**Three-axis cantilever Cartesian robot**

**Who needs it and why**
- A public vocational-training agency, buying by tender for its college workshops. The robot moves small parts between machines and fixtures.
- Students connect and service it, so it must tolerate mistakes. Every figure below is checked at acceptance.

**Performance**
- Working space 400 × 200 mm in plan and 100 mm high, wholly to one side of the base
- Payload 2 kg (20 N), taken at the tool face
- 500 mm/s on both horizontal axes, 600 mm/s vertically, 5 m/s² on each
- Repeatability 0.02 mm

**Size and mass**
- At most 730 × 560 mm in plan and 530 mm high, in every position, without tool or cabinet leads
- At most 16 kg

**Must fit**
- Machine bed: two rows of six M5 threads, rows 68 mm apart, pitch 100 mm
- Tools: four M4 screws on 40 × 35 mm, two 3 mm dowels 35 mm apart
- Existing cabinet: three 230 V servo drives, 24 V supply and safety relay. Its six leads, one power and one feedback lead per axis, will be given M12 plugs to IEC 61076-2 that suit the robot.

**Safety and use**
- The tool must not drop when power fails
- An overrun at full speed must break nothing
- No cabinet lead may fit the wrong axis
- Protective bonding to IEC 60204-1
- Dry workshop, 10 to 35 °C, with dust and small chips that must stay off the running surfaces
- Regreasing without dismantling; service with hand tools

**Making it**
- 400 a year
- We are a machine shop that builds slides. Metal parts can't have casting tools of their own, and one fitter assembles each robot.

The designer's answer:

## A 2 kg tool loads the root, not the tip

The worst case is the tool at full reach. The Y carriage then stands 299 mm from the middle of X.

- Z, its plate and the payload are about 5 kg at 0.299 m. Y and its bracket are about 4.5 kg at 0.17 m. Together: 9.81 × (5 × 0.299 + 4.5 × 0.17) = 22 N m on the X guide.
- At 5 m/s² along X, the same masses swing the carriage with 11 N m.

These masses are estimates. They show that X needs a wide guide, while Y and Z can be smaller. I size the slides 82, 54 and 44 mm wide.

## Where the motors go

| Choice | Alternative | Why it loses |
|---|---|---|
| X motor folded back beside the slide | In line, with a coupling | 14 + 590 + 12 + 54 + 101 = 771 mm, over the 730 limit; folded, X is 658 |
| Y motor folded back above the slide | In line | A 38 mm motor centred 127 mm above the bed would stand in the upper run of X's cable chain, at 114 to 130 |
| Z motor in line | Folded, with a belt | A broken belt would part the brake from the load; in line, the top is at 475 mm and fits |
| Z body fixed, carriage moves | Z body and motor rise and fall | Over 1 kg more to lift and hold, and leads that flex on a third axis |
| Ball screws | Belt pulling the carriage | 0.1 mm of belt stretch is 0.1 mm at the tool; ahead of X's screw it is 0.1 × 10 / 132 = 0.008 mm |

Y stands on edge against an upright. Z's plate bolts straight to its carriage.

## A guide inside a closed beam

Rails bolted outside would leave the running surfaces open to chips. Each slide is instead an aluminium extrusion with a hardened raceway in each inner wall, held by rolled lips. The grooves are ground after staking, so they are true to the base. A steel carriage runs between them on preloaded balls.

On X the two ball rows are 48 mm apart, with about 19 loaded balls each. The 22 N m gives 22 / 0.048 / 19 / cos 45° = 34 N a ball. The swing adds about 6 × 11 / (19 × 0.074) = 47 N. A 3.5 mm ball in this groove should bear over 1,000 N. On Y, about 5 kg hang 0.09 m off the guide, whose rows are 30 mm apart with 16 loaded balls each: 5 × 9.81 × 0.09 / 0.03 / 16 / cos 45° = 13 N a ball. Z's balls carry about as much.

X is 590 mm long: the stroke plus 95 at each end. That 95 is half the carriage (45), 3 free, 16 of buffer and 31 of end fitting, of which the nut's flange takes 6 at the drive end.

A 0.1 mm stainless strip closes the slot. Magnets hold its edges, and it rises over the carriage on plastic shoes. Wipers guard both mouths. Two nipples on each carriage feed nut and guides.

## Torque against acceleration

At 3,000 rpm, a 10 mm lead gives 500 mm/s and Z's 12 mm lead gives 600.

| Axis | Needed at 5 m/s², without rotor and seals | Motor, rated | Thrust at 90% |
|---|---|---|---|
| X | 11 kg: 0.10 N m; screw and pulleys: 0.16 | 400 W, 1.3 N m | 735 N |
| Y | 6 kg: 0.05; screw and pulleys: 0.02 | 100 W, 0.32 N m | 181 N |
| Z | 3 kg, lifted: 0.09 | 100 W, 0.32 N m | 151 N |

A 100 W motor on X would leave 0.06 N m for its own rotor, the seals and the preload, so X gets the larger one. Its 44-tooth pulleys and Y's 24-tooth pulleys run 1:1.

Matched angular-contact pairs take the thrust: 10 × 26 × 8 on X, 8 × 19 × 6 on Y and Z. They stand 0.6 mm proud of their seats, so the ring clamps even a narrow pair. The other end of each screw floats.

Z's motor has a spring-applied brake. The load asks 30 × 0.012 / 2π = 0.06 N m of it.

## An angle bracket that clears the moving plate

A 10 mm foot, a 12 mm upright and two ribs form the bracket. Z's plate reaches below the foot's top face, so the foot's arm steps back 18 mm from it. Pockets lighten foot and upright between the screws. Dowels set the position. In the upright, Z's plate and the bases of Y and Z, one dowel of each pair enters a slot, so that their distance may stray. Under the foot both holes are round, so they must match those of X's table.

## Leads that move with two axes

Loose leads would sag into the moving parts. Two bought chains of 55 mm radius carry them, over 7.5 diameters of the thickest lead. Saddles at all four ends keep pull out of the chains. Six M12 sockets sit in a hood beside X, and no two share both coding and pole count. At the motors, plugs and sockets are keyed by axis: each axis has another corner cut off by 1.5 mm. With plugs that were alike, Y's and Z's power plugs could be swapped; Z's brake could then open with the wrong drive on its motor, and the tool would drop. Earth wires bond base, bracket and Z's coupling housing.

## Made without casting tools

| Pieces | Material | Process, and what it asks |
|---|---|---|
| Profiles | 6063-T6 | Extruded; ends and seats milled for alignment |
| Raceways | 100Cr6 | Grooved, hardened, ground; groove ground in the profile |
| Carriages | 100Cr6 | Milled, induction-hardened, ground |
| End caps, blocks, belt plates, coupling housing, adapter, bracket, Z's plate | 6061-T6 | Milled; inside corners take a cutter's radius |
| Carriage and belt covers; strip shoes | ABS; acetal | Injection-moulded; outer walls and pegs have 1° of draft |
| Return caps | Acetal | Milled |
| Hood, holders, troughs, chain arm | 5052-H32 | Laser-cut and bent |
| Saddles | Acetal | Laser-cut from plate, drilled |
| Bearing rings, spacers | 11SMnPb30 | Turned |
| Pulleys | 6061-T6 | Turned, grooves drilled, keyway broached |
| Buffers | TPU, 95 Shore A | Cut from tube |
| Slot strips; their clamps; wipers | 301 stainless; 304 stainless; NBR | Cut from hard strip; laser-cut; cut from sheet |

Screws with nuts, bearings, ball chains, motors, belts, coupling, energy chains and connectors are bought.

## One fitter, from the inside out

1. Stake the raceways and grind their grooves.
2. Load carriage, balls, nut and screw, and slide them in.
3. Fit bearing block and end cap with their buffers, then strip and cover.
4. Fit motor and belt, or motor and coupling.
5. Screw the bracket to X, Y to the bracket, and Z on its plate to Y.
6. Fit earth wires, troughs and arm; lay the leads in the chains, clamp the saddles and plug in the motors.

For service, a belt is reached through four cover screws and tensioned by sliding the motor plate 1 mm either way.

## Check against the brief

| Target | Verdict |
|---|---|
| Working space 400 × 200 × 100, to one side | Met: strokes 400, 200 and 100 mm; tool centre 58 to 258 mm from the base's side |
| 2 kg payload | Met: 34 + 47 = 81 N on X's worst balls, of over 1,000 N; Y's and Z's carry less |
| Speeds | Met: 500, 500, 600 mm/s |
| 5 m/s² | Met by rated torque, on estimated masses |
| Repeatability 0.02 mm | Missed while the screws warm up; to be tested, warm |
| 730 × 560 × 530 | Met: 658 × 505 × 475 |
| 16 kg | Budget 12 kg; steel carriages and chains may bring about 14; to be weighed |
| Bed, tool and cabinet interfaces | Met: 2 × 6 bed holes for M5, 68 mm apart at 100 mm pitch; four M4 on 40 × 35 mm and two 3 mm dowel holes 35 mm apart; six M12 sockets |
| No drop without power | Z's brake is there for it; to be tested |
| Overrun | Buffers at all six ends; to be tested |
| No wrong cabinet lead | Met: no two sockets alike in coding and poles |
| Bonding to IEC 60204-1 | Wired for it; resistance to be tested |
| Dust and chips | Strip and wipers; to be tested |
| Greasing, hand tools | Met: nipples reached through notches in the covers, screws for hex keys or a cross-head driver; Y's nipples lie 7.5 mm behind Z's plate and need a slim nozzle |
| 400 a year, no casting tools | No metal part is cast; 400 a year isn't shown until machining and fitting hours are worked out |

Still open:
- There is no linear scale. A 10 K rise lengthens about 480 mm of X's screw by 0.06 mm, 260 mm of Y's by 0.03 and 165 mm of Z's by 0.02, unseen by the encoders. The robot's instructions must ask for a warm-up run before work and before the acceptance test; after it, each further 1 K still adds a tenth of that growth, 0.007 mm over the three axes together.
- The motors must be ordered with the keyed sockets, at a price to be asked of their maker.
- The guides aren't yet shown to suit 10 to 35 °C. From 20 to 35 °C, X's aluminium outgrows the steel between its walls by 56.5 × 15 × 0.000012 = 0.010 mm. That takes 0.010 / 2 × cos 45° = 0.0035 mm of each ball's 0.004 mm preload, so the balls' oversize must be worked out for the whole range.

Trade-offs I accept:
- There are no limit switches, and Y meets its buffers 0.5 mm past its stroke.
- Z's body stays 39 mm above bed level, so fixtures under it must be lower.
- Table dowels leave little steel to the edge: 2.3 mm on Y, 1.1 mm on Z.
- At one end of X, the chain's lower run overhangs its trough by about 24 mm, less than a link.

To the buyer: will you check the 0.02 mm after a warm-up run, as is usual for robots? If not, each axis needs a linear scale, which isn't in the model yet.

design.py (build123d, millimetres) builds the pieces and their assembly, and ends with product, the parts list, where each made piece names the folder of its shop programs. Its other words: bodies: what moves as one, the first standing still; joins: how the copies of a body hold; joints: a tree, each at 0 in the pose drawn; loops: pins that close a linkage; couples: gears, screws, belts and cables; cables: drawn only; order: each copy with the way it comes from, and how far; show: about six seconds of the product at work; stands: false if it is held, hung or bolted down; mounted: what a wall, door or bench holds; bends: pressed aside as the other moves; yearly: how many are made in a year; spec: the ratings, loads, sizes and flows of such a product; drives: what moves each axis; tools: tool points with their payload; tolerances: datums, sizes and fits that matter, by piece. Part 1 of 4:

FILE: design.py
"""Three-axis cantilever Cartesian robot: three enclosed ball-screw slides, sizes 80, 50 and 40.

A slide is drawn lying on its base: x runs from the idle end to the drive end, y across, z up from the base.
"""
import functools
import math
from types import SimpleNamespace as Sizes

from build123d import *


# ---------------------------------------------------------------- standard parts
PITCH = {2.5: 0.45, 3: 0.5, 4: 0.7, 5: 0.8, 6: 1}
CLEARANCE = {2.5: 2.9, 3: 3.4, 4: 4.5, 5: 5.5, 6: 6.6}
HEAD = {2.5: 4.5, 3: 5.5, 4: 7, 5: 8.5, 6: 10}  # ISO 4762
KEY = {2.5: 2, 3: 2.5, 4: 3, 5: 4, 6: 5}
COUNTERBORE = {2.5: 5, 3: 6, 4: 7.5, 5: 9.5}
SUNK_HEAD = 2.24  # ISO 10642, times the thread
LOW_SCREW = Sizes(d=4, length=8, head=8, rim=0.8, dome=5.4, high=1.4)
COVER_SCREW = Sizes(d=3, length=6, head=5.7, high=1.65, washer=7, washer_bore=3.2, washer_t=0.5)  # ISO 7380, ISO 7089
NIPPLE = Sizes(d=4, length=4, head=5.6, high=1.4)  # DIN 3405
STOPPER = Sizes(ball=2.5, seat=2.48, seat_depth=2.5, mouth=2.8, hole=2.3, sunk=0.6)  # closes a grease passage
# Parallel keys of form A to JIS B 1301, by shaft: their square section, and the depths of the seat and of the hub's keyway
FEATHER = {6: Sizes(wide=2, seat=1.2, way=1), 8: Sizes(wide=3, seat=1.8, way=1.4), 14: Sizes(wide=5, seat=3, way=2.3)}
LEAD_IN = 0.4

# ---------------------------------------------------------------- all slides
EDGE = 0.7  # chamfers of the profile
DIE_RADIUS = 0.3
HEAD_HEIGHT = 9
SENSOR_SLOT = Sizes(below=4.8, mouth=3.2, lip=1, high=4.8, deep=3.5, entry=4.5)
LIP_HEIGHT = 10
CHAMBER = Sizes(y=34.4, z=18.75, wide=7.8, high=14.5, corner=1.5)  # in both shoulders of X
MAGNET = Sizes(wide=2.5, thick=1)
STRIP_T = 0.1
CLAMP = Sizes(wide=9, thick=1.5, corner=1.5, inset=5)
RUN_GAP = 0.25  # ball centre to carriage and to raceway
WALL_GAP = 0.7  # ball centre to the profile's wall
OSCULATION = 0.52  # radius of both flanks of a ball groove, times the ball
GROOVE_RELIEF = Sizes(wide=1.5, clear=0.5)  # holds grease, and takes the tip of the pick-up finger
FINGER = Sizes(start=1.3, tip=0.9, root=2.2, clear=0.15, radius=0.8)  # of a return cap
PEG = Sizes(hole=3, play=0.04, length=1)  # of a return cap
GREASE = Sizes(ring_wide=3, ring_deep=0.7, jet=1.2)  # round the ball nut, and into the ball tracks
RETURN_PLAY = 0.5
NUT_ROOM = 1.5  # behind a ball nut in its seat
RACE_CHAMFER = 1.2  # a lip of the profile is rolled on to it
RACE_PLAY = 0.02
RACE_END_PLAY = 0.6  # a raceway is sawn to length and grows in the quench
SEAT_STOCK = 0.3  # milled off the extrusion where the raceways fit
LEDGE = 0.7  # depth of a tongue's milled seat in each wall
TONGUE_PLAY = 0.015  # in its seat: to each side, above and below
TONGUE_CLEAR = 0.25  # to the extruded lips
TONGUE_RADIUS = 4.2
CORNER_RADIUS = 2.6  # left by the end mill
BUFFER_SEAT = 4
GLUE_PLAY = 0.1  # round a buffer
FLOAT_PLAY = 0.02  # round a floating bearing
WING_GAP = 0.5
NECK_RADIUS = 1
PAD_HEIGHT = 3.5
PASSAGE_Z = 3.5  # grease passage above the profile
COVER_GAP = 0.5
COVER_SEAT = Sizes(d=7.3, floor=1)
WINDOW_PLAY = 0.2
SLIT = 1  # round the cover's spring tab
DRAFT = 1
ROOM_RADIUS = 0.5  # inside the moulded covers
DEFLECTOR = Sizes(long=15, wide=6, high=1.5, rim=0.9, peg=2.3, hole=2.5, peg_length=6, pegs=8, inset=6)
WIPER = Sizes(thick=1, glued=2, squeeze=0.3)
MOUTH_PLAY = 1  # to each side of the strip
STRIP_LANDS = 0.5  # behind the wiper
DOWEL = 3  # in the bases of Y and Z
DOWEL_SLOT = Sizes(travel=1, play=0.02)  # to each end, and across
TONGUE_PLACE, BORE_POSITION = 0.015, 0.02  # tolerances of a tongue's flanks, plus or minus, and of the bearing's bore between them

# Bearings of the screws: one set for X, one shared by Y and Z
LARGE = Sizes(
    name="Large", journal=10, fixed=26, fixed_width=8, fixed_inner=15, fixed_name="7000 A 2RS 10x26x8", shoulder=13,
    idle=8, floating=19, floating_width=6, floating_inner=11, floating_name="698-2RS 8x19x6", idle_shoulder=10.5,
    clip=6, clip_d=12, ring=42, ring_t=4, ring_bore=20, ring_circle=17, ring_screw=3, ring_screw_length=10,
    spacer=14, spacer_length=4.5, locknut_flats=16, locknut_t=8, stub=8, stub_at=13.5, buffer=28, buffer_bore=22, buffer_length=20,
    return_screw=3, return_screw_length=14)
SMALL = Sizes(
    name="Small", journal=8, fixed=19, fixed_width=6, fixed_inner=11.5, fixed_name="719/8 A 2RS 8x19x6", shoulder=10,
    idle=5, floating=13, floating_width=4, floating_inner=7.5, floating_name="695-2RS 5x13x4", idle_shoulder=7,
    clip=4, clip_d=9, ring=32, ring_t=3, ring_bore=15, ring_circle=12.7, ring_screw=2.5, ring_screw_length=8,
    spacer=11, spacer_length=3.5, locknut_flats=14, locknut_t=6.5, stub=6, stub_at=11.5, buffer=19, buffer_bore=14, buffer_length=12,
    return_screw=2.5, return_screw_length=10)
CLIP_T = 0.7  # DIN 6799
BEARING_NIP = 0.6  # the fixed bearings stand proud of the block: the ring clamps even a pair that is 2 x 0.25 narrow (ISO 492)

# Servo motors: flange 60 with pilot 50 on a 70 circle, flange 38 with pilot 30 on a 45 circle
MOTOR_400 = Sizes(
    side=60, corner=5, length=101, flange=6.5, pilot=50, circle=70, screw=4, screw_length=12, shaft=14, shaft_length=30,
    relief=5.5, relief_edge=2.5, relief_to=72, body=72, seams=(9, 72), boss=(57, 48), cap_screw=(16.5, 25.8), cap_head=(6, 3),
    nose=35, nose_out=40, outlet=(39, 68), outlet_out=46, notch=18.5)
MOTOR_100 = Sizes(
    side=38, corner=3.2, length=92, flange=6, pilot=30, circle=45, screw=3, screw_length=12, shaft=8, shaft_length=25,
    relief=3.5, relief_edge=1.2, relief_to=53, body=67.5, seams=(6, 67.5), boss=(35.5, 27), cap_screw=(16.3, -10.3), cap_head=(4.4, 2),
    nose=24.5, nose_out=30, outlet=(37, 62), outlet_out=30, notch=None)
BRAKE_LENGTH = 30
MOTOR_100_BRAKE = Sizes(**{**vars(MOTOR_100), "length": MOTOR_100.length + BRAKE_LENGTH, "body": MOTOR_100.body + BRAKE_LENGTH,
                           "seams": (*MOTOR_100.seams, MOTOR_100.body + BRAKE_LENGTH), "outlet": (37, 82)})
PILOT_LENGTH, BOSS_HEIGHT, NOSE_WIDTH, NOSE_PEAK = 3, 2.5, 23, 8.5
NOSE_SCREW = Sizes(head=3, high=0.8, apart=19)

# Belt drives, 3 mm pitch HTD
BELT = Sizes(pitch=3, cord=0.38, back=1.2, tooth=1.74, groove=2, sunk=0.3, mouth=2.5, mouth_out=0.45, travel=1)
PULLEY_FLANGE, PULLEY_RIM, FLANGE_PLAY = 1, 2.5, 0.05
COLLAR = Sizes(wide=0.6, high=0.8)  # staked over the loose flange
PULLEY_LIP = 1  # stops a motor's pulley on the end of the shaft, in line with the screw's
CROWN, CROWN_EDGE = 900, 0.9  # radii of a belt cover's face and of its edges
X_DRIVE = Sizes(
    centres=79.5, side=1, end=31, wide=61, head=61, head_length=0, plate=12, plate_holes=(15, 25), plate_screw_length=14,
    cover=30, wall=2, notch_floor=16.5, notch=4.6, lid_screw=4, lid_screw_length=8, lid_floor=3,
    teeth=44, belt=9, hub=30, hub_length=7, seat=32, set_screw=4, key=14)  # teeth, belt, hub and key
Y_DRIVE = Sizes(
    centres=60, side=-1, end=23, wide=48, head=51, head_length=44, plate=10, plate_holes=(11, 18.5), plate_screw_length=12,
    cover=22, wall=1.8, notch_floor=13.5, notch=3.6, lid_screw=2.5, lid_screw_length=8, lid_floor=2.5,
    teeth=24, belt=6, hub=20, hub_length=6, seat=15, set_screw=3, key=10)  # teeth, belt, hub and key
X_DRIVE.lid_holes = (MOTOR_400.circle / math.sqrt(8),) * 2  # in line with the motor's screws
Y_DRIVE.lid_holes = (19, 20)
PLATE_SCREW = 4

# Inline drive of Z
HOUSING = Sizes(wide=42, high=44, corner=2, length=44, adapter=10, plug=4, plug_length=6, plug_at=(22.5, 19))
HOUSING_INSIDE = Sizes(bore=28, spigot=2, passage=22, screw=3, holes=(10, 15.8), floor=19, screw_length=25, adapter_screw_length=12)
COUPLING = Sizes(d=20, hub=8, gap=10, jaw=9, web=11, at=19, screw_off=6.5)

# ---------------------------------------------------------------- the three slides
X = Sizes(
    name="X", rank=0, kit=LARGE, kit_rank=0, motor=MOTOR_400, drive=X_DRIVE, length=590, stroke=400, lead=10, carriage_at=286,
    width=82, shoulder=37, waist=55, head=57, height=63.5, flute=(10, 23.5), strip=48, axis=43,
    mount_y=34, mount_x=tuple(range(65, 590, 100)), mount_d=5.5, end_y=33.5, end_z=(7.5, 30), end_screw=4, end_screw_length=16,
    side_z=44.5, clamp_y=15, cap=14, cap_chamfer=2, block=12, block_width=62, block_top=73.5,
    table=78, table_holes=(37.5, 32.5), table_screw=6, table_dowel=5, pad_y=(26, 38.1), pads=(8, 30, 45),
    cover=(46.5, 40), nose=(67, 35), nose_top=72, cover_step=2, cover_wall=1.5, cover_holes=(19, 32), nipple_x=9, tab=(-15, 3), mouth=2)
Y = Sizes(
    name="Y", rank=1, kit=SMALL, kit_rank=0, motor=MOTOR_100, drive=Y_DRIVE, length=340, stroke=200, lead=10, carriage_at=104,
    width=54, shoulder=22, waist=36, head=38, height=48, flute=(6, 15), strip=30, axis=30.5,
    mount_y=22.5, mount_x=(40, 115, 215, 315), mount_d=4.4, end_y=21.3, end_z=(6.3, 16), end_screw=4, end_screw_length=14,
    side_z=28, clamp_y=8, cap=10, cap_chamfer=0.5, block=12, block_width=52, block_top=54.5,
    table=59, table_holes=(27.5, 21), table_screw=5, table_dowel=3, pad_y=(17, 24.8), pads=(6, 22, 33),
    cover=(43, 26.3), nose=(58, 22.5), nose_top=55, cover_step=0.8, cover_wall=1.2, cover_holes=(14, 20.5), nipple_x=8, tab=(-9, 3), mouth=3.4)
Z = Sizes(
    name="Z", rank=2, kit=SMALL, kit_rank=1, motor=MOTOR_100_BRAKE, drive=None, length=240, stroke=100, lead=12, carriage_at=170,
    width=44, shoulder=20.5, waist=30, head=32, height=40.5, flute=(4.5, 14), strip=23, axis=22,
    mount_y=18, mount_x=(40, 115, 215), mount_d=3.3, end_y=17, end_z=(4.8, 15.5), end_screw=3, end_screw_length=12,
    side_z=25.5, clamp_y=5.2, cap=10, cap_chamfer=0.5, block=10, block_width=42, block_top=44,
    table=50.5, table_holes=(20, 17.5), table_screw=4, table_dowel=3, pad_y=(14.5, 20.1), pads=(5, 15, 25),
    cover=(26.5, 21.5), nose=(44.5, 18.5), nose_top=47.5, cover_step=0.7, cover_wall=1.1, cover_holes=(10.3, 16.5), nipple_x=6.2, tab=(-7, 2), mouth=2)
# Guides, ball screws and tongues
vars(X).update(floor=5, slot=40, ball=3.5, ball_y=24, ball_z=24, turn=3.75, race=(4, 8), keel=19, hip=30, return_length=8, return_y=11.5,
               screw=16, nut=28, nut_length=45, flange=6, nut_screw=4, nut_screw_length=12, nut_holes=((15.5, 9), (15.5, -9)), ear=4.3,
               channel=6, passage=3, passage_y=11.5, overtravel=3, deflector_y=(-10, 10), dowel_x=(), cutter=36, porch=0)
vars(Y).update(floor=3, slot=24, ball=3, ball_y=15, ball_z=12, turn=2.75, race=(3, 7), keel=8, hip=37.5, return_length=6, return_y=4,
               screw=12, nut=22, nut_length=32, flange=4, nut_screw=3, nut_screw_length=8, nut_holes=((6.5, 12), (6.5, -12)), ear=3.2,
               channel=5.3, passage=2, passage_y=7.5, overtravel=0.5, deflector_y=(0,), dowel_x=(140, 290), cutter=26, porch=4.3)
vars(Z).update(floor=2.5, slot=17, ball=3, ball_y=11.5, ball_z=7.5, turn=2.5, race=(3, 7), keel=3.5, hip=30, return_length=6, return_y=2.6,
               screw=10, nut=19, nut_length=30, flange=4, nut_screw=2.5, nut_screw_length=8, nut_holes=((4.5, 11.2), (8.3, -8.6)), ear=2.8,
               channel=5.3, passage=2, passage_y=5.5, overtravel=4, deflector_y=(0,), dowel_x=(55, 130), cutter=22, porch=0)
SLIDES = (X, Y, Z)
for m in SLIDES:
    m.half = m.pads[2]  # of the carriage's length
    m.loaded = m.half - m.return_length
    m.margin = (m.length - m.stroke) / 2
    m.idle_tongue = m.margin - m.half - m.overtravel - m.kit.buffer_length + BUFFER_SEAT
    m.drive_tongue = m.idle_tongue - m.flange
    m.cavity = m.ball_y + WALL_GAP
    m.tongue_seat = m.cavity + LEDGE
    m.tongue_low = m.axis - m.kit.buffer / 2 - (2 if m is X else 1.3)
    m.ledges = (m.tongue_low + 2.5, m.height - LIP_HEIGHT - 1)
    m.wiper_at = m.nose[0] - m.porch - m.cover_wall  # on Y a second wall carries the wiper, and the nose runs over the strip clamp
    m.wiper_high = WIPER.squeeze - STRIP_T + m.mouth + WIPER.glued
    m.race_back = m.ball_y + RUN_GAP + m.race[0]
    m.race_seat = m.race[1] / 2
    m.race_wide = m.race[1] - RACE_PLAY
    m.flank = m.ball_y - RUN_GAP
    m.neck = m.slot / 2 - 0.5
    m.return_top = m.ball_z + (m.ball + RETURN_PLAY) / 2 + 0.3
    m.return_z = (m.keel + m.return_top) / 2
    m.channel_floor = m.height + m.channel
    m.wing_top = m.table - PAD_HEIGHT
    m.floating_at = m.idle_tongue - BUFFER_SEAT - 1 - m.kit.floating_width
    m.fixed_at = m.length + m.block + BEARING_NIP - 2 * m.kit.fixed_width
    m.face = m.length + m.block  # outer face of the bearing block
    m.stub_end = m.face + (m.motor.shaft_length + 1 if m.drive else COUPLING.at + COUPLING.hub)
for d in (X_DRIVE, Y_DRIVE):
    d.pitch_radius = d.teeth * BELT.pitch / (2 * math.pi)
    d.tip_radius = d.pitch_radius - BELT.cord
    d.face = d.belt + 1
    d.pulley_length = 2 * PULLEY_FLANGE + d.face + d.hub_length
    d.set_z = d.pulley_length - d.hub_length + d.set_screw / 2 + 0.3

# ---------------------------------------------------------------- bracket and plate
FOOT = Sizes(thick=10, front=-45, arm_front=-27, back=84, wide=82, reach=266, radius=15, chamfer=0.7)  # from the middle of the X table
UPRIGHT = Sizes(thick=12, front=14, high=66, start=20, chamfer=0.5)
UPRIGHT_SCREWS = Sizes(d=5, length=16, y=(-245, -180, -120, -60, 8), dowel=4, dowel_y=(-235, -25))
RIB = Sizes(thick=10, long=52, high=58, land=6, y=(-10, -190), foot_screws=(14, 34), upright_screws=(14, 40), screw=4, screw_length=14)
FOOT_POCKETS = Sizes(deep=7, radius=6.5, boxes=((-20, 8, -256, -66), (34, 76, -104, -50), (34, 76, -178, -116), (34, 76, -256, -202)))
UPRIGHT_POCKETS = Sizes(deep=9, high=30, radius=6.5, runs=((-258, -200), (-180, -22)))
Y_DRIVE_END, Y_CENTRE_Z = -29, 127
YZ_PLATE = Sizes(thick=12, wide=67, below=47, above=103, spare_z=97.5, chamfer=0.7, edge=0.4)  # from the middle of the Y table
YZ_POCKET = Sizes(deep=9, radius=6.5, wide=50, run=(62, 91))  # in the back of the plate
Z_BELOW = 78  # idle end of Z under the middle of the Y table
MOUNT_SCREW = Sizes(d=4, length=16, thread=10)
DOWEL_DEPTH = 5

X.base = Location()
BRACKET = Pos(X.carriage_at, 0, X.table)
Y_ORIGIN = Vector(X.carriage_at + UPRIGHT.front, Y_DRIVE_END - Y.length, Y_CENTRE_Z)
Y.base = Plane(Y_ORIGIN, x_dir=(0, 1, 0), z_dir=(-1, 0, 0)).location
PLATE_ORIGIN = Y_ORIGIN + Vector(-Y.table, Y.carriage_at, 0)
PLATE = Pos(PLATE_ORIGIN)
Z.base = Plane(PLATE_ORIGIN + Vector(-YZ_PLATE.thick, 0, -Z_BELOW), x_dir=(0, 0, 1), z_dir=(-1, 0, 0)).location

# ---------------------------------------------------------------- cable fittings
PANEL = Sizes(x=405, thick=2, radius=2, long=74, deep=71, top=51, bottom=0.5, ear=12, screw_z=31.5, screw_x=47, columns=(-25, 0, 25), rows=(12.5, 37.5))
SOCKET = Sizes(thread=12, hole=12.2, front=12, body=15, back=8, nut_flats=15, nut_t=3)  # IEC 61076-2 M12
# Column by column, the lower socket first. No two are alike in both coding and poles, so that no drive plugs into another axis.
SOCKETS = {"Z power": Sizes(pins=6, key=0, kind="M-coded, 5 poles and earth, 630 V 8 A"), "Z encoder": Sizes(pins=12, key=45, kind="A-coded, 12 poles, 30 V 1.5 A"),
           "Y power": Sizes(pins=5, key=90, kind="K-coded, 4 poles and earth, 630 V 12 A"), "Y encoder": Sizes(pins=8, key=45, kind="A-coded, 8 poles, 30 V 2 A"),
           "X power": Sizes(pins=4, key=180, kind="S-coded, 3 poles and earth, 630 V 12 A"), "X encoder": Sizes(pins=8, key=135, kind="X-coded, 8 poles, 50 V 0.5 A")}
PLUG = Sizes(wall=1.5, high=6.5, nose=7, key=1.5, latch=0.8, latch_wide=2.5, slit=1, barb=0.4, catch=2, play=0.05)  # at the motors
CLIP = Sizes(bore=13, band=1, wide=10, tab=13, screw=4, screw_length=10, thread=9, on_foot=(47, -110), on_housing=22)
HOLDER = Sizes(thick=3, radius=3, wide=24, edge=5, screws=13, drop=31, reach=55, on_base=338, on_foot=51)  # at each end of the chain of X
SADDLE = Sizes(wide=10, high=11, squeeze=0.4, screw=3, screw_length=16, edge=4)
EARTH = Sizes(screw_length=8, ring=8, hole=4.3, washer_t=0.5, lug_t=0.8, reach=12, barrel=4, barrel_length=5,  # DIN 6798, DIN 46234
              on_base=((395, 5.5), (490, PANEL.screw_z)), on_foot=((68, 6), (52, -30)), on_housing=(-15.5, 13))
LEAD = {"power": 7, "encoder": 6, "earth": 3.8}
BAND_THICK = LEAD["power"]
BUNDLE = {"power": (0, 3), "encoder": (0, -3.5), "earth": (-4.5, -0.5)}  # the leads of Z in a clip
FIXED_BEND = 3  # least radius, in diameters

# ---------------------------------------------------------------- energy chains
# A chain's seat lies on the wall that carries it, level with the trough's floor and in line with the saddle; the chain leaves it toward -x.
CHAIN = Sizes(radius=55, pitch=32, high=16, cheek=3, bar=2, bar_long=8, ear=11, pin=4, play=0.1, seam=0.04, pivot=18)
CHAIN.turn = 2 * math.degrees(math.asin(CHAIN.pitch / 2 / CHAIN.radius))  # of a link against the next, from straight to its stop
CHAIN.slant = CHAIN.high / 2 * math.tan(math.radians(CHAIN.turn / 2))
CHAIN_RISE = X.table + FOOT.thick / 2 + 2 * HOLDER.drop - HOLDER.thick - PANEL.screw_z  # from the fixed end up to the moving one
TROUGH = Sizes(thick=1.5, radius=1.5, high=9, play=2, window_edge=10, window_web=10, window_radius=4, relief=1.5, ear_edge=5, butt=0.2)
# band: the leads that are bonded side by side in the chain, from the wall outward; shift and way: where the moving end is, and goes, along the seat's x
X_CHAIN = Sizes(name="X", wide=40, links=13, band=("earth", "Y power", "Y encoder", "Z power", "Z encoder"), screw_y=(11, 50), on="frame",
                shift=X.carriage_at + HOLDER.on_foot - HOLDER.on_base, way=1, trough=(-212, -HOLDER.wide / 2 - TROUGH.butt), windows=3, ears=(-200, -38), ear=12)
Y_CHAIN = Sizes(name="Y", wide=25, links=9, band=("earth", "Z power", "Z encoder"), screw_y=(27, 51), on="X carriage",
                shift=Y.length / 2 - Y.carriage_at, way=-1, trough=(-136, 10), windows=2, ear=20, on_upright=(-138, 47))
Y_CHAIN.ears = (Y_CHAIN.on_upright[0] - RIB.y[0] + (RIB.thick + Y_CHAIN.ear) / 2 + TROUGH.butt, 0)  # the far one lies against the first rib
CHAINS = (X_CHAIN, Y_CHAIN)
for c in CHAINS:
    c.outer = c.wide + 2 * CHAIN.cheek
    c.lane = sum(c.screw_y) / 2
    c.band_wide = sum(LEAD[name.split()[-1]] for name in c.band)
    c.saddle_long = c.screw_y[1] - c.screw_y[0] + 2 * SADDLE.edge
    c.far_wall = c.lane + c.outer / 2 + TROUGH.play + TROUGH.thick
X_CHAIN.wall, X_CHAIN.ear_z = 0, HOLDER.drop - HOLDER.thick  # the trough's inner wall, and the screws in its ears
Y_CHAIN.wall, Y_CHAIN.ear_z = 2 * Y_CHAIN.lane - Y_CHAIN.far_wall, 13
CLINCH = Sizes(shank=4.2, shank_length=0.9, body=6.3, high=1.5)  # self-clinching nut M3
ARM = Sizes(thick=3, radius=3, ear=11, head=(36, 20), corner=3, dowel_y=15, dowel_hole=3.3)  # carries the moving end of the chain of Y
ARM.head_at = (Y.table + UPRIGHT.thick + Y_CHAIN.lane, Y_CHAIN.on_upright[0] - Y_CHAIN.shift - PLATE_ORIGIN.Y)  # from the middle of the Y table
ARM.top = X.table + FOOT.thick + Y_CHAIN.on_upright[1] + CHAIN_RISE - Y_CENTRE_Z
ARM.root = Y.table_holes[0] + ARM.ear / 2

EAST, WEST, NORTH, SOUTH, UP, DOWN = (1, 0, 0), (-1, 0, 0), (0, 1, 0), (0, -1, 0), (0, 0, 1), (0, 0, -1)
SIDES = (-1, 1)
LOW = (Align.CENTER, Align.CENTER, Align.MIN)
HIGH = (Align.CENTER, Align.CENTER, Align.MAX)


# ================================================================ features
def holes(kind, d, depth, way, places, through=False, counterbore=None, mouth=0):
    """A pattern of "drill", "tap", "ream" or "bore" holes that run along way. counterbore: (d, depth); mouth: diameter of the countersink."""
    if kind in ("ream", "bore") and not mouth:
        mouth = d + 2 * LEAD_IN
    return Sizes(kind=kind, d=d, depth=depth, way=way, places=list(places), through=through, counterbore=counterbore, mouth=mouth)


def screw_holes(d, depth, way, places, sunk=0):
    """Clearance holes, counterbored if sunk."""
    return holes("drill", CLEARANCE[d], depth, way, places, True, (COUNTERBORE[d], sunk) if sunk else None)


def drilled_depth(pattern):
    """Blind threads and reamed holes are drilled deeper than they are finished."""
    if pattern.through or pattern.kind in ("drill", "bore"):
        return pattern.depth
    return pattern.depth + (2 * PITCH[pattern.d] if pattern.kind == "tap" else 0.7)


def core_size(pattern):
    """The drill that goes first."""
    if pattern.kind == "tap":
        return round((pattern.d - PITCH[pattern.d]) * 20) / 20
    return round((pattern.d - 0.2) * 20) / 20 if pattern.kind == "ream" else pattern.d


@functools.cache
def turned(*outline):
    """A solid of revolution about z from (radius, z) corners."""
    with BuildPart() as body:
        with BuildSketch(Plane.XZ):
            Polygon(*outline, align=None)
        revolve(axis=Axis.Z)
    return body.part


def hole_shape(pattern):
    r, depth = pattern.d / 2, pattern.depth
    if pattern.counterbore:
        wide, deep = pattern.counterbore
        outline = [(wide / 2, 0), (wide / 2, -deep), (r, -deep)]
    elif pattern.mouth:
        outline = [(pattern.mouth / 2, 0), (r, r - pattern.mouth / 2)]
    else:
        outline = [(r, 0)]
    outline.append((r, -depth))
    if drilled_depth(pattern) > depth:
        outline += [(core_size(pattern) / 2, -depth), (core_size(pattern) / 2, -drilled_depth(pattern))]
    return turned((0, 0), *outline, (0, -drilled_depth(pattern)))


def cut_holes(patterns):
    """Cuts the patterns out of the part that is being built."""
    for pattern in patterns:
        shape = hole_shape(pattern)
        with Locations(*[Plane(place, z_dir=-Vector(pattern.way)) for place in pattern.places]):
            add(shape, mode=Mode.SUBTRACT)


def dowel_slot(d, way, place, toward):
    """Takes the second dowel of a pair. It points toward the first, so that their distance may stray."""
    return Sizes(wide=d + DOWEL_SLOT.play, depth=DOWEL_DEPTH + 0.5, mouth=Plane(place, x_dir=toward, z_dir=-Vector(way)))


def slot_shape(slot):
    with BuildPart() as shape:
        with BuildSketch(slot.mouth):
            SlotCenterToCenter(2 * DOWEL_SLOT.travel, slot.wide)
        extrude(amount=-slot.depth)
        with BuildSketch(slot.mouth):
            SlotCenterToCenter(2 * DOWEL_SLOT.travel, slot.wide + 2 * LEAD_IN)
        extrude(amount=-LEAD_IN, taper=45)
    return shape.part


def mirrored(half):
    """A whole outline from the corners of its +y half."""
    return [*half, *[(-y, z) for y, z in reversed(half) if y]]


def corners(u, v):
    return [(su * u, sv * v) for su in SIDES for sv in SIDES]


def near(shapes, points):
    """The vertices at these corners of a sketch."""
    return [v for v in shapes if any(math.dist((v.X, v.Y), p) < 1e-4 for p in points)]


def across(x):
    """The plane of a slide's section at x."""
    return Plane.YZ.offset(x)


# ================================================================ profile and guide
def raceway_seat(m, staked, stock):
    """From its upper lip round to its lower one. The lips stand out until they are staked; stock is what the extrusion leaves to mill."""
    lip, back, seat = RACE_CHAMFER - (WALL_GAP - RUN_GAP), m.race_back - stock, m.race_seat - stock
    if staked:
        upper = [(m.cavity, seat - lip), (m.cavity + lip, seat), (back, seat)]
    else:
        upper = [(m.cavity, m.race_seat + lip), (m.cavity - lip, m.race_seat), *([(m.cavity - lip, seat)] if stock else []), (back, seat)]
    return [(y, m.ball_z + z) for y, z in upper] + [(y, m.ball_z - z) for y, z in reversed(upper)]


def profile_corners(m, staked, stock):
    """The +y half of the extrusion, from the middle of the base round to the middle of the floor."""
    foot, waist, head, top, slot = m.width / 2, m.waist / 2, m.head / 2, m.height, SENSOR_SLOT
    mid = top - slot.below
    outside = [
        (foot - EDGE, 0), (foot, EDGE), (foot, m.flute[0]), (foot - EDGE, m.flute[0] + EDGE), (foot - EDGE, m.flute[1] - EDGE), (foot, m.flute[1]),
        (foot, m.shoulder - 1.2), (foot - 1.2, m.shoulder), (waist, m.shoulder), (waist, top - HEAD_HEIGHT - 1), (head, top - HEAD_HEIGHT),
        (head, mid - slot.mouth / 2), (head - slot.lip, mid - slot.mouth / 2), (head - slot.lip, mid - slot.high / 2),
        (head - slot.deep, mid - slot.high / 2), (head - slot.deep, mid + slot.high / 2), (head - slot.lip, mid + slot.high / 2),
        (head - slot.lip, mid + slot.mouth / 2), (head, mid + slot.mouth / 2), (head, top - 1), (head - 1, top)]
    inside = [
        (m.slot / 2 + MAGNET.wide, top), (m.slot / 2 + MAGNET.wide, top - MAGNET.thick), (m.slot / 2, top - MAGNET.thick),
        (m.slot / 2, top - LIP_HEIGHT + m.cavity - m.slot / 2), (m.cavity, top - LIP_HEIGHT),
        *raceway_seat(m, staked, stock), (m.cavity, m.floor + 0.5), (m.cavity - 0.5, m.floor)]
    return outside, inside


def profile_section(m, staked, stock=0):
    outside, inside = profile_corners(m, staked, stock)
    with BuildSketch() as section:
        Polygon(*mirrored(outside + inside), align=None)
        fillet(near(section.vertices(), mirrored(outside + inside[3:5] + inside[-2:])), DIE_RADIUS)
        if m is X:
            with Locations(*[(s * CHAMBER.y, CHAMBER.z) for s in SIDES]):
                RectangleRounded(CHAMBER.wide, CHAMBER.high, CHAMBER.corner, mode=Mode.SUBTRACT)
    return section.sketch


def end_places(m, x):
    return [(x, s * m.end_y, z) for s in SIDES for z in m.end_z]


def mount_places(m, z, xs=None):
    return [(x, s * m.mount_y, z) for x in xs or m.mount_x for s in SIDES]


def profile_holes(m):
    thread = 2.5 * m.end_screw
    patterns = [
        holes("tap", m.end_screw, thread, EAST, end_places(m, 0)),
        holes("tap", m.end_screw, thread, WEST, end_places(m, m.length)),
        holes("drill", m.mount_d, m.shoulder - MOUNT_SCREW.thread * (m is not X), DOWN, mount_places(m, m.shoulder), m is X, mouth=m.mount_d + 0.6)]
    for s in SIDES:
        places = [(x, s * m.waist / 2, m.side_z) for x in (CLAMP.inset, m.length - CLAMP.inset)]
        patterns.append(screw_holes(LOW_SCREW.d, m.waist / 2 - m.cavity, (0, -s, 0), places))
    if m is X:  # for the socket panel, the band's holder, the chain's trough and the earth screws
        points = [(x, PANEL.screw_z) for s in SIDES for x in (PANEL.x + s * PANEL.screw_x, HOLDER.on_base + s * HOLDER.screws / 2)]
        points += [(HOLDER.on_base + x, PANEL.screw_z) for x in X_CHAIN.ears]
        patterns.append(holes("tap", CLIP.screw, CLIP.thread, SOUTH, [(x, m.width / 2, z) for x, z in (*points, *EARTH.on_base)]))
    else:
        patterns.append(holes("tap", MOUNT_SCREW.d, MOUNT_SCREW.thread, UP, mount_places(m, 0), m.mount_d > MOUNT_SCREW.d))
        patterns.append(holes("ream", DOWEL, DOWEL_DEPTH + 0.5, UP, [(m.dowel_x[0], m.mount_y, 0)]))
    return patterns


def profile_slot(m):
    return dowel_slot(DOWEL, UP, (m.dowel_x[1], m.mount_y, 0), WEST)


def tongue_seat(m):
    """The recess in both walls at each end: how far it runs in, and its lowest and highest level."""
    return m.idle_tongue + 0.5, *m.ledges


def make_profile(m, staked=True):
    section, (run, low, high) = profile_section(m, staked), tongue_seat(m)
    with BuildPart() as profile:
        with BuildSketch(across(0)):
            add(section)
        extrude(amount=m.length)
        with BuildSketch(Plane.XY.offset(low)):
            with Locations((0, 0), (m.length, 0)):
                RectangleRounded(2 * run + m.cutter, 2 * m.tongue_seat, m.cutter / 2)
        extrude(amount=high - low, mode=Mode.SUBTRACT)
        cut_holes(profile_holes(m))
        if m.dowel_x:
            add(slot_shape(profile_slot(m)), mode=Mode.SUBTRACT)
    return profile.part


def arch(m):
    """Radius of a groove's flanks, and how far their centres lie off the ball's, across and outward: it touches them at 45 degrees."""
    radius = OSCULATION * m.ball
    return radius, (radius - m.ball / 2) / math.sqrt(2)


def groove_section(m):
    """A gothic arch about the ball's centre, open toward +y of the sketch, with a relief between its flanks. It leaves the ball no play."""
    radius, off = arch(m)
    with BuildSketch() as section:
        for s, mode in zip(SIDES, (Mode.ADD, Mode.INTERSECT)):
            with Locations((s * off, off)):
                Circle(radius, mode=mode)
        Rectangle(GROOVE_RELIEF.wide, m.ball / 2 + GROOVE_RELIEF.clear, align=(Align.CENTER, Align.MAX))
    return section.sketch


def make_raceway(m):
    """Lies on its back, with the groove up. The grooves of a pair are ground together, true to the base, once both are staked into the profile."""
    thick, wide, groove = m.race[0], m.race_wide, groove_section(m)
    with BuildPart() as raceway:
        Box(m.length - 2 * RACE_END_PLAY, wide, thick, align=HIGH)
        chamfer(raceway.edges().filter_by(Axis.X).group_by(Axis.Z)[-1], RACE_CHAMFER)
        with BuildSketch(across(0)):
            with Locations((0, RUN_GAP)):
                add(groove)
        extrude(amount=m.length / 2, both=True, mode=Mode.SUBTRACT)
    return raceway.part


def make_magnet_strip(m):
    with BuildPart() as magnet:
        Box(m.length - 2, MAGNET.wide, MAGNET.thick, align=HIGH)
    return magnet.part


def make_ball_chain(m):
    """One circuit of balls on their spacer band, which is threaded through the return bore until its ends meet. The preload of 0.004 isn't drawn."""
    run, bend = 2 * m.loaded, math.pi * m.turn
    count = int(2 * (run + bend) / (m.ball + 0.3))
    with BuildPart() as chain:
        with BuildSketch():
            SlotCenterToCenter(run, 2 * m.turn + 0.8)
            SlotCenterToCenter(run, 2 * m.turn - 0.8, mode=Mode.SUBTRACT)
            with Locations(loop_point(run, m.turn, 0)[0]):
                Rectangle(0.2, m.ball, mode=Mode.SUBTRACT)
        extrude(amount=0.4, both=True)
        with Locations(*[loop_point(run, m.turn, 2 * (run + bend) * (k + 0.5) / count)[0] for k in range(count)]):
            Sphere(m.ball / 2)
    return chain.part


def loop_point(run, radius, way):
    """The point and the outward normal so far along a loop of two straights and two half circles."""
    lap, way = divmod(way, run + math.pi * radius)
    angle = max(way - run, 0) / radius
    normal = Vector(math.sin(angle), -math.cos(angle))
    point = Vector(min(way, run) - run / 2, 0) + normal * radius
    return (-point, -normal) if lap % 2 else (point, normal)


def return_holes(m):
    return [screw_holes(m.kit.return_screw, m.return_length, WEST, [(m.return_length, s * m.return_y, m.return_z) for s in SIDES])]


def return_section(m, top):
    """On each side a tapered finger reaches into the raceway's groove, down into the relief under the balls."""
    tip = m.ball_y + m.ball / 2 + GROOVE_RELIEF.clear - FINGER.clear
    finger = [(y, m.ball_z + z / 2) for y, z in ((m.flank, -FINGER.root), (tip, -FINGER.tip), (tip, FINGER.tip), (m.flank, FINGER.root))]
    with BuildSketch() as section:
        Polygon(*mirrored([(m.flank, m.keel), *finger, (m.flank, top)]), align=None)
        fillet(near(section.vertices(), mirrored(finger[::3])), FINGER.radius)
    return section.sketch


def make_return_cap(m):
    """Scoops both ball rows out of the raceways and turns them into the return bores. The carriage roofs its channels, and a peg centres it."""
    wide, section = m.ball + RETURN_PLAY, return_section(m, m.return_top)
    with BuildPart() as cap:
        with BuildSketch(across(0)):
            add(section)
        extrude(amount=m.return_length)
        with BuildSketch(Plane.XY.offset(m.return_top)):
            with Locations(*[(0, s * (m.ball_y - m.turn)) for s in SIDES]):
                Circle(m.turn + wide / 2)
                Circle(m.turn - wide / 2, mode=Mode.SUBTRACT)
            with Locations(*[(0, s * (m.ball_y + wide / 2)) for s in SIDES]):  # a finger starts blunt, just clear of the balls
                Rectangle(2 * FINGER.start, wide / 2)
        extrude(amount=m.ball_z - wide / 2 - m.return_top, mode=Mode.SUBTRACT)
        with Locations((m.return_length / 2, m.return_y, m.return_top)):
            Cylinder((PEG.hole - PEG.play) / 2, PEG.length, align=LOW)
        cut_holes(return_holes(m))
    return cap.part


# ================================================================ carriage
def pad_boxes(m):
    """Centre and size of the six mounting pads."""
    middle, inner, outer = m.pads
    y, wide = sum(m.pad_y) / 2, m.pad_y[1] - m.pad_y[0]
    runs = [(0, 2 * middle), *[(s * (inner + outer) / 2, outer - inner) for s in SIDES]]
    return [((x, s * y), (long, wide)) for x, long in runs for s in SIDES]


def nut_places(m, x):
    return [(x, s * y, m.axis + z) for y, z in m.nut_holes for s in SIDES]


def deflector_places(m):
    return [(s * (m.half - DEFLECTOR.inset), y, m.channel_floor) for s in SIDES for y in m.deflector_y]


def stopper_places(m):
    return [(m.nipple_x, s * m.passage_y, m.channel_floor) for s in SIDES]


def riser_places(m):
    return [(m.nipple_x, s * m.return_y, m.keel) for s in SIDES]


def grease_holes(m):
    """From both nipples down to the ring round the nut; from there two risers, and from each a jet through the return bore into the groove."""
    def to_nut(y, z):
        return abs(z - m.axis) - math.sqrt((m.nut / 2) ** 2 - (y + STOPPER.hole / 2) ** 2)

    patterns, passage_z = [], m.height + PASSAGE_Z
    for way, mouths in ((DOWN, stopper_places(m)), (UP, riser_places(m))):
        patterns += [holes("ream", STOPPER.seat, STOPPER.seat_depth, way, mouths, mouth=STOPPER.mouth),
                     holes("drill", STOPPER.hole, to_nut(*mouths[1][1:]), way, mouths, True)]
    for s in SIDES:
        floor = m.ball_y - m.ball / 2 - GROOVE_RELIEF.clear
        patterns += [holes("tap", NIPPLE.d, NIPPLE.length + 1.2, (0, -s, 0), [(m.nipple_x, s * m.pad_y[1], passage_z)]),
                     holes("drill", m.passage, m.pad_y[1] - m.passage_y, (0, -s, 0), [(m.nipple_x, s * m.pad_y[1], passage_z)]),
                     holes("drill", GREASE.jet, floor - m.return_y, (0, -s, 0), [(m.nipple_x, s * floor, m.ball_z)])]
    return patterns


def carriage_holes(m):
    wing = m.height + WING_GAP
    patterns = [
        holes("tap", m.table_screw, m.table - wing, DOWN, [(x, y, m.table) for x, y in corners(*m.table_holes)], True, mouth=m.table_screw + 0.3),
        holes("ream", m.table_dowel, DOWEL_DEPTH + 0.5, DOWN, [(0, s * m.table_holes[1], m.table) for s in SIDES]),
        holes("tap", COVER_SCREW.d, m.wing_top - wing, DOWN, [(x, y, m.wing_top) for x, y in corners(*m.cover_holes)], True),
        holes("drill", DEFLECTOR.hole, DEFLECTOR.peg_length + 0.5, DOWN, [(x, y + s * DEFLECTOR.pegs / 2, z) for x, y, z in deflector_places(m) for s in SIDES]),
        holes("ream", PEG.hole, PEG.length + 0.3, UP, [(s * (m.loaded + m.return_length / 2), s * m.return_y, m.return_top) for s in SIDES], mouth=PEG.hole + 0.6),
        holes("bore", m.nut, m.nut_length + NUT_ROOM, WEST, [(m.half, 0, m.axis)]),
        holes("drill", m.kit.buffer_bore, 2 * m.half - m.nut_length - NUT_ROOM, EAST, [(-m.half, 0, m.axis)], True),
        holes("tap", m.nut_screw, m.nut_screw_length - m.flange + 1.5, WEST, nut_places(m, m.half))]
    for s in SIDES:
        patterns += [
            holes("drill", m.ball + RETURN_PLAY, m.loaded, (-s, 0, 0), [(s * m.loaded, t * (m.ball_y - 2 * m.turn), m.ball_z) for t in SIDES], True),
            holes("tap", m.kit.return_screw, m.kit.return_screw_length - m.return_length + 1.5, (-s, 0, 0), [(s * m.loaded, t * m.return_y, m.return_z) for t in SIDES])]
    return patterns + grease_holes(m)


def make_carriage(m):
    """Runs between the raceways; its neck rises through the slot and spreads into two wings, with the strip's channel between them."""
    wing, channel, groove = m.height + WING_GAP, m.strip / 2 + 0.5, groove_section(m)
    with BuildPart() as carriage:
        with BuildSketch(across(0)) as section:
            Polygon(*mirrored([(m.flank, m.keel), (m.flank, m.hip), (m.neck, m.hip), (m.neck, wing), (m.pad_y[1], wing),
                               (m.pad_y[1], m.wing_top), (channel, m.wing_top), (channel, m.channel_floor)]), align=None)
            fillet(near(section.vertices(), mirrored([(m.neck, m.hip), (m.neck, wing)])), NECK_RADIUS)
            with Locations(*[Location((s * m.ball_y, m.ball_z), -90 * s) for s in SIDES]):
                add(groove, mode=Mode.SUBTRACT)
        extrude(amount=m.half, both=True)
        with BuildSketch(Plane.XY.offset(m.wing_top)):
            for centre, size in pad_boxes(m):
                with Locations(centre):
                    Rectangle(*size)
        extrude(amount=PAD_HEIGHT)
        with Locations(*[(s * (m.half + m.loaded) / 2, 0, m.return_top) for s in SIDES]):  # seats of the return caps
            Box(m.return_length, m.width, m.return_top, align=HIGH, mode=Mode.SUBTRACT)
        with BuildSketch(across(m.nipple_x)):  # ring for the grease
            with Locations((0, m.axis)):
                Circle(m.nut / 2 + GREASE.ring_deep)
        extrude(amount=GREASE.ring_wide / 2, both=True, mode=Mode.SUBTRACT)
        cut_holes(carriage_holes(m))
    return carriage.part


def make_deflector():
    """A crowned shoe that lifts the strip over the carriage. The strip bears on it, and its pegs are too long to come out under the cover."""
    d = DEFLECTOR
    with BuildPart() as deflector:
        with BuildSketch(Plane.XZ):
            with BuildLine():
                Polyline((-d.wide / 2, d.rim), (-d.wide / 2, 0), (d.wide / 2, 0), (d.wide / 2, d.rim))
                ThreePointArc((d.wide / 2, d.rim), (0, d.high), (-d.wide / 2, d.rim))
            make_face()
        extrude(amount=d.long / 2, both=True)
        with Locations(*[(0, s * d.pegs / 2) for s in SIDES]):
            Cone(d.peg / 2 - d.peg_length * math.tan(math.radians(DRAFT)), d.peg / 2, d.peg_length, align=HIGH)
        chamfer(deflector.edges().group_by(Axis.Z)[0], 0.3)
    return deflector.part

def cover_form(m, wall=0):
    """The outside of a carriage cover or, with its wall, the room in it."""
    (step, side), (nose, nose_side) = m.cover, m.nose
    low, top = m.height + COVER_GAP, m.table - COVER_GAP - wall
    plan = mirrored([(nose - wall, nose_side - wall), (step - wall / 5, side - wall)])
    with BuildPart() as form:
        with BuildSketch(Plane.XY.offset(low)) as outline:
            Polygon(*plan, *[(x, -y) for x, y in reversed(plan)], align=None)
            fillet(near(outline.vertices(), corners(nose - wall, nose_side - wall)), 3 - wall)
        extrude(amount=top - low, taper=DRAFT)
        with BuildSketch(Plane.XZ) as flank:
            tip = (nose - wall + 0.01, m.nose_top - wall)
            Polygon(*mirrored([(tip[0], low), tip, (step - wall + 0.3, top - m.cover_step), (step - wall, top)]), align=None)
            fillet(near(flank.vertices(), mirrored([tip])), 2 - wall)
        extrude(amount=side, both=True, mode=Mode.INTERSECT)
        if wall:
            roof = form.edges().filter_by(lambda e: e.bounding_box().min.Z > m.nose_top - wall - 2.1)
            fillet(roof.filter_by(lambda e: abs(e.center().Y) > nose_side - 6), ROOM_RADIUS)
    return form.part


def cover_openings(m):
    """In both side walls: the notch for the grease nipple and the slit round the spring tab."""
    low, (free, root) = m.height + COVER_GAP, m.tab
    with BuildSketch() as openings:
        with Locations((m.nipple_x, low)):
            SlotCenterToCenter(2 * (PASSAGE_Z - COVER_GAP), NIPPLE.head + 1, rotation=90)
        Polygon((free - SLIT, low - 1), (free, low - 1), (free, low + 5), (root, low + 5), (root, low + 5 + SLIT), (free - SLIT, low + 5 + SLIT), align=None)
    return openings.sketch


def cover_room(m):
    """The room in a carriage cover, less the four bosses that stand on the wings and any second wall behind each nose."""
    form, low = cover_form(m, m.cover_wall), m.height + COVER_GAP
    with BuildPart() as room:
        add(form)
        with Locations(*[(x, y, m.wing_top) for x, y in corners(*m.cover_holes)]):
            Cylinder(COVER_SEAT.d / 2 + m.cover_wall, PAD_HEIGHT, align=LOW, mode=Mode.SUBTRACT)
        if m.porch:
            with BuildSketch(Plane.XY.offset(low)):
                with Locations(*[(s * (m.wiper_at + m.cover_wall / 2), 0) for s in SIDES]):
                    Rectangle(m.cover_wall, m.width)
            extrude(amount=m.table - low, taper=-DRAFT, mode=Mode.SUBTRACT)
    return room.part


def cover_mouths(m):
    """Where the strip enters at both noses."""
    with BuildPart() as mouths:
        with Locations((0, 0, m.height)):
            Box(2 * m.nose[0], m.strip + 2 * MOUTH_PLAY, m.mouth, align=LOW)
    return mouths.part


def make_carriage_cover(m):
    outside, room, mouths, openings = cover_form(m), cover_room(m), cover_mouths(m), cover_openings(m)
    top = m.table - COVER_GAP
    with BuildPart() as cover:
        add(outside)
        add(room, mode=Mode.SUBTRACT)
        add(mouths, mode=Mode.SUBTRACT)
        with BuildSketch(Plane.XY.offset(top)):
            for centre, (long, wide) in pad_boxes(m):
                with Locations(centre):
                    Rectangle(long + 2 * WINDOW_PLAY, wide + 2 * WINDOW_PLAY)
        extrude(amount=m.wing_top - top, mode=Mode.SUBTRACT)
        cut_holes([holes("drill", CLEARANCE[COVER_SCREW.d], top - m.wing_top, DOWN, [(x, y, top) for x, y in corners(*m.cover_holes)], True,
                         (COVER_SEAT.d, top - m.wing_top - COVER_SEAT.floor))])
        with BuildSketch(Plane.XZ):
            add(openings)
        extrude(amount=m.cover[1], both=True, mode=Mode.SUBTRACT)
    return cover.part


def make_wiper(m):
    """Glued inside the cover, over its mouth."""
    with BuildPart() as wiper:
        Box(m.strip, m.wiper_high, WIPER.thick, align=LOW)
    return wiper.part


def strip_wave(m):
    """Where the strip leaves the deflector and where it lands, its lift, and the radius and angle of its four bends."""
    crest, lands, lift = m.half - DEFLECTOR.inset, m.wiper_at - WIPER.thick - STRIP_LANDS, m.channel + DEFLECTOR.high
    run = lands - crest
    return Sizes(crest=crest, lands=lands, lift=lift, radius=(run ** 2 + lift ** 2) / (4 * lift), angle=2 * math.degrees(math.atan(lift / run)))


def clamp_places(m, z):
    return [(x, s * m.clamp_y, z) for x in (CLAMP.inset, m.length - CLAMP.inset) for s in SIDES]


def make_strip(m):
    """Closes the slot. The wave in it travels with the carriage."""
    wave = strip_wave(m)
    with BuildPart() as strip:
        with BuildSketch(Plane.XZ):
            with BuildLine():
                ends = []
                for rise in (0, STRIP_T):
                    path = Line((0, rise), (m.carriage_at - wave.lands, rise))
                    for turn in (1, -1, 0, -1, 1):
                        if turn:
                            path = JernArc(path @ 1, path % 1, wave.radius + turn * (STRIP_T / 2 - rise), turn * wave.angle)
                        else:
                            path = Line(path @ 1, path @ 1 + Vector(2 * wave.crest, 0))
                    ends.append(Line(path @ 1, (m.length, rise)) @ 1)
                Line((0, 0), (0, STRIP_T))
                Line(*ends)
            make_face()
        extrude(amount=m.strip / 2, both=True)
        cut_holes([screw_holes(LOW_SCREW.d, STRIP_T, DOWN, clamp_places(m, STRIP_T))])
    return strip.part


def make_strip_clamp(m):
    with BuildPart() as clamp:
        with BuildSketch():
            RectangleRounded(CLAMP.wide, m.strip + 1, CLAMP.corner)
            with Locations(*[(0, s * m.clamp_y) for s in SIDES]):
                Circle(CLEARANCE[LOW_SCREW.d] / 2, mode=Mode.SUBTRACT)
        extrude(amount=CLAMP.thick)
    return clamp.part


# ================================================================ end cap and bearing block
def tongue_section(m):
    """Fits the profile's milled seats in width and height, and so centres a bearing on the screw; takes the side screws and the strip clamp."""
    side, neck = m.tongue_seat - TONGUE_PLAY, m.slot / 2 - TONGUE_CLEAR
    low, high, belly = m.ledges[0] + TONGUE_PLAY, m.ledges[1] - TONGUE_PLAY, m.tongue_seat - 3
    crooks = [(belly, low), (neck, high)]
    with BuildSketch() as section:
        Polygon(*mirrored([(belly - low + m.tongue_low, m.tongue_low), crooks[0], (side, low), (side, high), crooks[1], (neck, m.height)]), align=None)
        fillet(near(section.vertices(), mirrored(crooks)), TONGUE_RADIUS)
    return section.sketch


def cap_section(m):
    foot, waist, head, under = m.width / 2 - 1, m.waist / 2 - 0.5, m.head / 2 - 0.5, m.height - HEAD_HEIGHT
    shoulder, top, bevel = m.shoulder - 0.5, m.height - 0.2, max(1, 0.75 * m.cap_chamfer)
    crooks = [(waist, shoulder), (waist, under - 2)]
    with BuildSketch() as section:
        Polygon(*mirrored([(foot, 1), (foot, shoulder - bevel), (foot - bevel, shoulder), *crooks, (head, under), (head, top)]), align=None)
        fillet(near(section.vertices(), mirrored(crooks)), CORNER_RADIUS)
    return section.sketch


def block_section(m):
    foot, half = m.width / 2 - 1, m.block_width / 2
    steps = [(foot, m.shoulder), (half, m.shoulder)] if foot > half else []
    with BuildSketch() as section:
        Polygon(*mirrored([(max(foot, half), 1), *steps, (half, m.block_top)]), align=None)
        if steps:
            fillet(near(section.vertices(), mirrored(steps[1:])), CORNER_RADIUS)
    return section.sketch


def tongue_holes(m, x, through=False):
    """through: the side threads open into the bore round the screw."""
    side, thread = m.tongue_seat - TONGUE_PLAY, LOW_SCREW.length + 1.2
    depth = side - m.kit.buffer_bore / 4 - 0.5 if through else thread - (m.waist / 2 - side)
    return [holes("tap", LOW_SCREW.d, thread - STRIP_T - CLAMP.thick, DOWN, [(x, s * m.clamp_y, m.height) for s in SIDES]),
            *[holes("tap", LOW_SCREW.d, depth, (0, -s, 0), [(x, s * side, m.side_z)], through) for s in SIDES]]


def end_screw_grip(m):
    return m.end_screw_length - 2 * m.end_screw - 0.5


def end_cap_holes(m):
    seat = m.idle_tongue - BUFFER_SEAT
    return [screw_holes(m.end_screw, m.cap, EAST, end_places(m, -m.cap), m.cap - end_screw_grip(m)),
            holes("bore", m.kit.buffer + GLUE_PLAY, BUFFER_SEAT, WEST, [(m.idle_tongue, 0, m.axis)]),
            holes("bore", m.kit.floating + FLOAT_PLAY, m.kit.floating_width + 5, WEST, [(seat, 0, m.axis)]),
            *tongue_holes(m, CLAMP.inset)]


def make_end_cap(m):
    outline, tongue, slot = cap_section(m), tongue_section(m), SENSOR_SLOT
    with BuildPart() as cap:
        with BuildSketch(across(0)):
            add(outline)
        extrude(amount=-m.cap)
        chamfer(cap.faces().sort_by(Axis.X)[0].edges(), m.cap_chamfer)
        with BuildSketch(across(0)):
            add(tongue)
        extrude(amount=m.idle_tongue)
        chamfer(cap.faces().sort_by(Axis.X)[-1].edges(), LEAD_IN)
        for s in SIDES:  # where a sensor enters its slot
            with BuildSketch(Plane.XZ.offset(-s * (m.head / 2 - slot.deep))):
                with Locations((0, m.height - slot.below)):
                    RectangleRounded(2 * slot.entry, slot.high, 1.6)
            extrude(amount=-s * slot.deep, mode=Mode.SUBTRACT)
        cut_holes(end_cap_holes(m))
    return cap.part


def ring_places(m, x):
    r = m.kit.ring_circle
    return [(x, y, m.axis + z) for y, z in ((r, 0), (0, r), (-r, 0), (0, -r))]


def kit_places(m, x):
    """Screws of the belt plate or of the coupling housing."""
    return [(x, y, m.axis + z) for y, z in corners(*(m.drive.plate_holes if m.drive else HOUSING_INSIDE.holes))]


def bearing_block_holes(m):
    kit, depth = m.kit, 2 * m.kit.fixed_width - BEARING_NIP
    return [screw_holes(m.end_screw, m.block, WEST, end_places(m, m.block), m.block - end_screw_grip(m)),
            holes("bore", kit.fixed, depth, WEST, [(m.block, 0, m.axis)]),
            holes("bore", kit.buffer + GLUE_PLAY, BUFFER_SEAT, EAST, [(-m.drive_tongue, 0, m.axis)]),
            holes("drill", kit.buffer_bore, m.block - depth + m.drive_tongue - BUFFER_SEAT, EAST, [(BUFFER_SEAT - m.drive_tongue, 0, m.axis)], True),
            holes("tap", kit.ring_screw, kit.ring_screw_length - kit.ring_t + 1, WEST, ring_places(m, m.block)),
            holes("tap", PLATE_SCREW if m.drive else HOUSING_INSIDE.screw, 8 if m.drive else 7, WEST, kit_places(m, m.block)),
            *tongue_holes(m, -CLAMP.inset, kit is SMALL)]


def make_bearing_block(m):
    outline, tongue = block_section(m), tongue_section(m)
    with BuildPart() as block:
        with BuildSketch(across(0)):
            add(outline)
        extrude(amount=m.block)
        with BuildSketch(across(0)):
            add(tongue)
        extrude(amount=-m.drive_tongue)
        chamfer(block.faces().sort_by(Axis.X)[0].edges(), LEAD_IN)
        cut_holes(bearing_block_holes(m))
    return block.part


def make_tube(d, bore, length):
    with BuildPart() as tube:
        with BuildSketch():
            Circle(d / 2)
            Circle(bore / 2, mode=Mode.SUBTRACT)
        extrude(amount=length)
    return tube.part


def make_buffer(kit):
    """Polyurethane of 95 Shore A. Its bore passes the floating bearing."""
    return make_tube(kit.buffer, kit.buffer_bore, kit.buffer_length)


def make_spacer(kit):
    return make_tube(kit.spacer, kit.journal + 0.1, kit.spacer_length)


def bearing_ring_holes(kit):
    r = kit.ring_circle
    places = [(x, y, kit.ring_t) for x, y in ((r, 0), (0, r), (-r, 0), (0, -r))]
    return [holes("drill", CLEARANCE[kit.ring_screw], kit.ring_t, DOWN, places, True, mouth=round(SUNK_HEAD * kit.ring_screw, 2))]


def make_bearing_ring(kit):
    """Holds the outer rings of the fixed bearings, and pilots the belt plate or the coupling housing."""
    with BuildPart() as ring:
        with BuildSketch():
            Circle(kit.ring / 2 - 0.025)
            Circle(kit.ring_bore / 2, mode=Mode.SUBTRACT)
        extrude(amount=kit.ring_t)
        chamfer(ring.edges().group_by(Axis.Z)[-1].sort_by(SortBy.RADIUS)[-1], 0.3)
        cut_holes(bearing_ring_holes(kit))
    return ring.part


# ================================================================ ball screws and bearings, bought
def locknut_thread(m):
    return m.face + m.kit.spacer_length - 1.5, m.face + m.kit.stub_at


def make_key(m, shaft):
    wide = FEATHER[shaft].wide
    with BuildPart() as key:
        with BuildSketch():
            SlotOverall(m.drive.key, wide)
        extrude(amount=wide)
    return key.part


def key_at(m):
    """The middle of both keys of a belt drive, from the outer face of the bearing block."""
    return m.motor.shaft_length - 1 - m.drive.key / 2


def key_seat(shaft, z):
    """On the +x side of a shaft along z."""
    return Plane((shaft / 2 - FEATHER[shaft].seat, 0, z), x_dir=UP, z_dir=EAST).location


def make_ball_screw(m):
    kit, groove, key = m.kit, m.floating_at - CLIP_T - 0.05, m.drive and make_key(m, m.kit.stub)
    steps = [(kit.idle, groove - 1.5), (kit.clip, groove), (kit.idle, m.floating_at), (kit.idle_shoulder, m.floating_at + kit.floating_width),
             (m.screw, m.floating_at + kit.floating_width + 2), (kit.shoulder, m.fixed_at - 2), (kit.journal, m.fixed_at),
             (kit.stub, locknut_thread(m)[1]), (0, m.stub_end)]
    with BuildPart() as screw:
        with BuildSketch(Plane.XZ):
            Polygon((0, steps[0][1]), *[p for (d, a), (_, b) in zip(steps, steps[1:]) for p in ((d / 2, a), (d / 2, b))], (0, m.stub_end), align=None)
        revolve(axis=Axis.Z)
        chamfer([screw.edges().filter_by(GeomType.CIRCLE).sort_by(Axis.Z)[k] for k in (0, -1)], LEAD_IN)
        if m.drive:
            with Locations(key_seat(kit.stub, m.face + key_at(m))):
                add(key, mode=Mode.SUBTRACT)
    return screw.part


def make_ball_nut(m):
    """Drawn about the screw's axis, with its flange on x = 0."""
    ears, rise = [(s * y, z) for y, z in m.nut_holes for s in SIDES], math.sqrt((m.nut / 2) ** 2 - m.passage_y ** 2)
    with BuildPart() as nut:
        with BuildSketch(across(0)):
            Circle(m.nut / 2 - 0.01)
        extrude(amount=-m.nut_length)
        chamfer(nut.faces().sort_by(Axis.X)[0].edges(), LEAD_IN)
        with BuildSketch(across(0)) as flange:
            Polygon(*sorted(ears, key=lambda p: math.atan2(p[1], p[0])), align=None)
            offset(amount=m.ear)
            Circle(m.nut / 2 + 0.8)
        extrude(amount=m.flange)
        cut_holes([screw_holes(m.nut_screw, m.flange, WEST, [(m.flange, y, z) for y, z in ears]),
                   holes("drill", m.screw + 0.1, m.flange + m.nut_length, WEST, [(m.flange, 0, 0)], True),
                   *[holes("drill", 2, m.nut / 2, -Vector(0, s * m.passage_y, rise), [(m.nipple_x - m.half, s * m.passage_y * 1.1, rise * 1.1)], True) for s in SIDES]])
    return nut.part


def make_inner_ring(bore, d, width):
    return make_tube(d, bore, width)


def make_outer_ring(inner, d, width):
    """With its balls and seals."""
    r, ring = inner / 2 + 0.05, d / 2 - (d - inner) / 5
    return turned((r, 0.3), (ring, 0.3), (ring, 0), (d / 2, 0), (d / 2, width), (ring, width), (ring, width - 0.3), (r, width - 0.3))


def make_circlip(kit):  # DIN 6799
    with BuildPart() as clip:
        with BuildSketch():
            Circle(kit.clip_d / 2)
            Circle(kit.clip / 2, mode=Mode.SUBTRACT)
            Rectangle(kit.clip_d, 0.85 * kit.clip, align=(Align.MIN, Align.CENTER), mode=Mode.SUBTRACT)
        extrude(amount=CLIP_T)
    return clip.part


def make_locknut(kit):
    """Square bearing locknut; the set screw in its side presses a brass pad on to the thread."""
    with BuildPart() as nut:
        with BuildSketch():
            Rectangle(kit.locknut_flats, kit.locknut_flats)
            Circle(0.6 * kit.locknut_flats, mode=Mode.INTERSECT)
            Circle(kit.journal / 2, mode=Mode.SUBTRACT)
        extrude(amount=kit.locknut_t)
        with BuildSketch(across(kit.locknut_flats / 2)):
            with Locations((0, kit.locknut_t / 2)):
                RegularPolygon(0.75, 6, major_radius=False)
        extrude(amount=-1.5, mode=Mode.SUBTRACT)
    return nut.part


# ================================================================ belt drives
def drive_points(d, along, off):
    """Four places: off to both sides, and along beyond each shaft. The screw's axis is the origin."""
    return [(d.side * y, s * off) for y in (-along, d.centres + along) for s in SIDES]


def motor_points(motor):
    return corners(motor.circle / math.sqrt(8), motor.circle / math.sqrt(8))


def belt_plate_outline(d):
    far, half = d.centres + d.end, d.wide / 2
    edge = [(-d.end, half), (far, half)]
    if d.head_length:
        edge = [(-d.end, half), (far - d.head_length, half), (far - d.head_length, d.head / 2), (far, d.head / 2)]
    with BuildSketch() as outline:
        Polygon(*[(d.side * y, z) for y, z in edge], *[(d.side * y, -z) for y, z in reversed(edge)], align=None)
        if d.head_length:
            fillet(near(outline.vertices(), [(d.side * edge[1][0], s * half) for s in SIDES]), 1.49)
        else:
            chamfer(outline.vertices(), 1)
    return outline.sketch


def belt_plate_holes(m):
    d, motor = m.drive, m.motor
    shaft, lid = d.side * d.centres, drive_points(d, *d.lid_holes)
    flange = [(shaft + y, z) for y, z in motor_points(motor)]
    lid = [p for p in lid if all(math.dist(p, q) > 0.1 for q in flange)]
    return [holes("bore", motor.pilot, d.plate, UP, [(shaft, 0, 0)], True),
            holes("tap", motor.screw, d.plate, UP, [(*p, 0) for p in flange], True),
            holes("tap", d.lid_screw, d.plate, UP, [(*p, 0) for p in lid], True)]


def plate_screw_seat(d):
    return d.plate_screw_length - 7
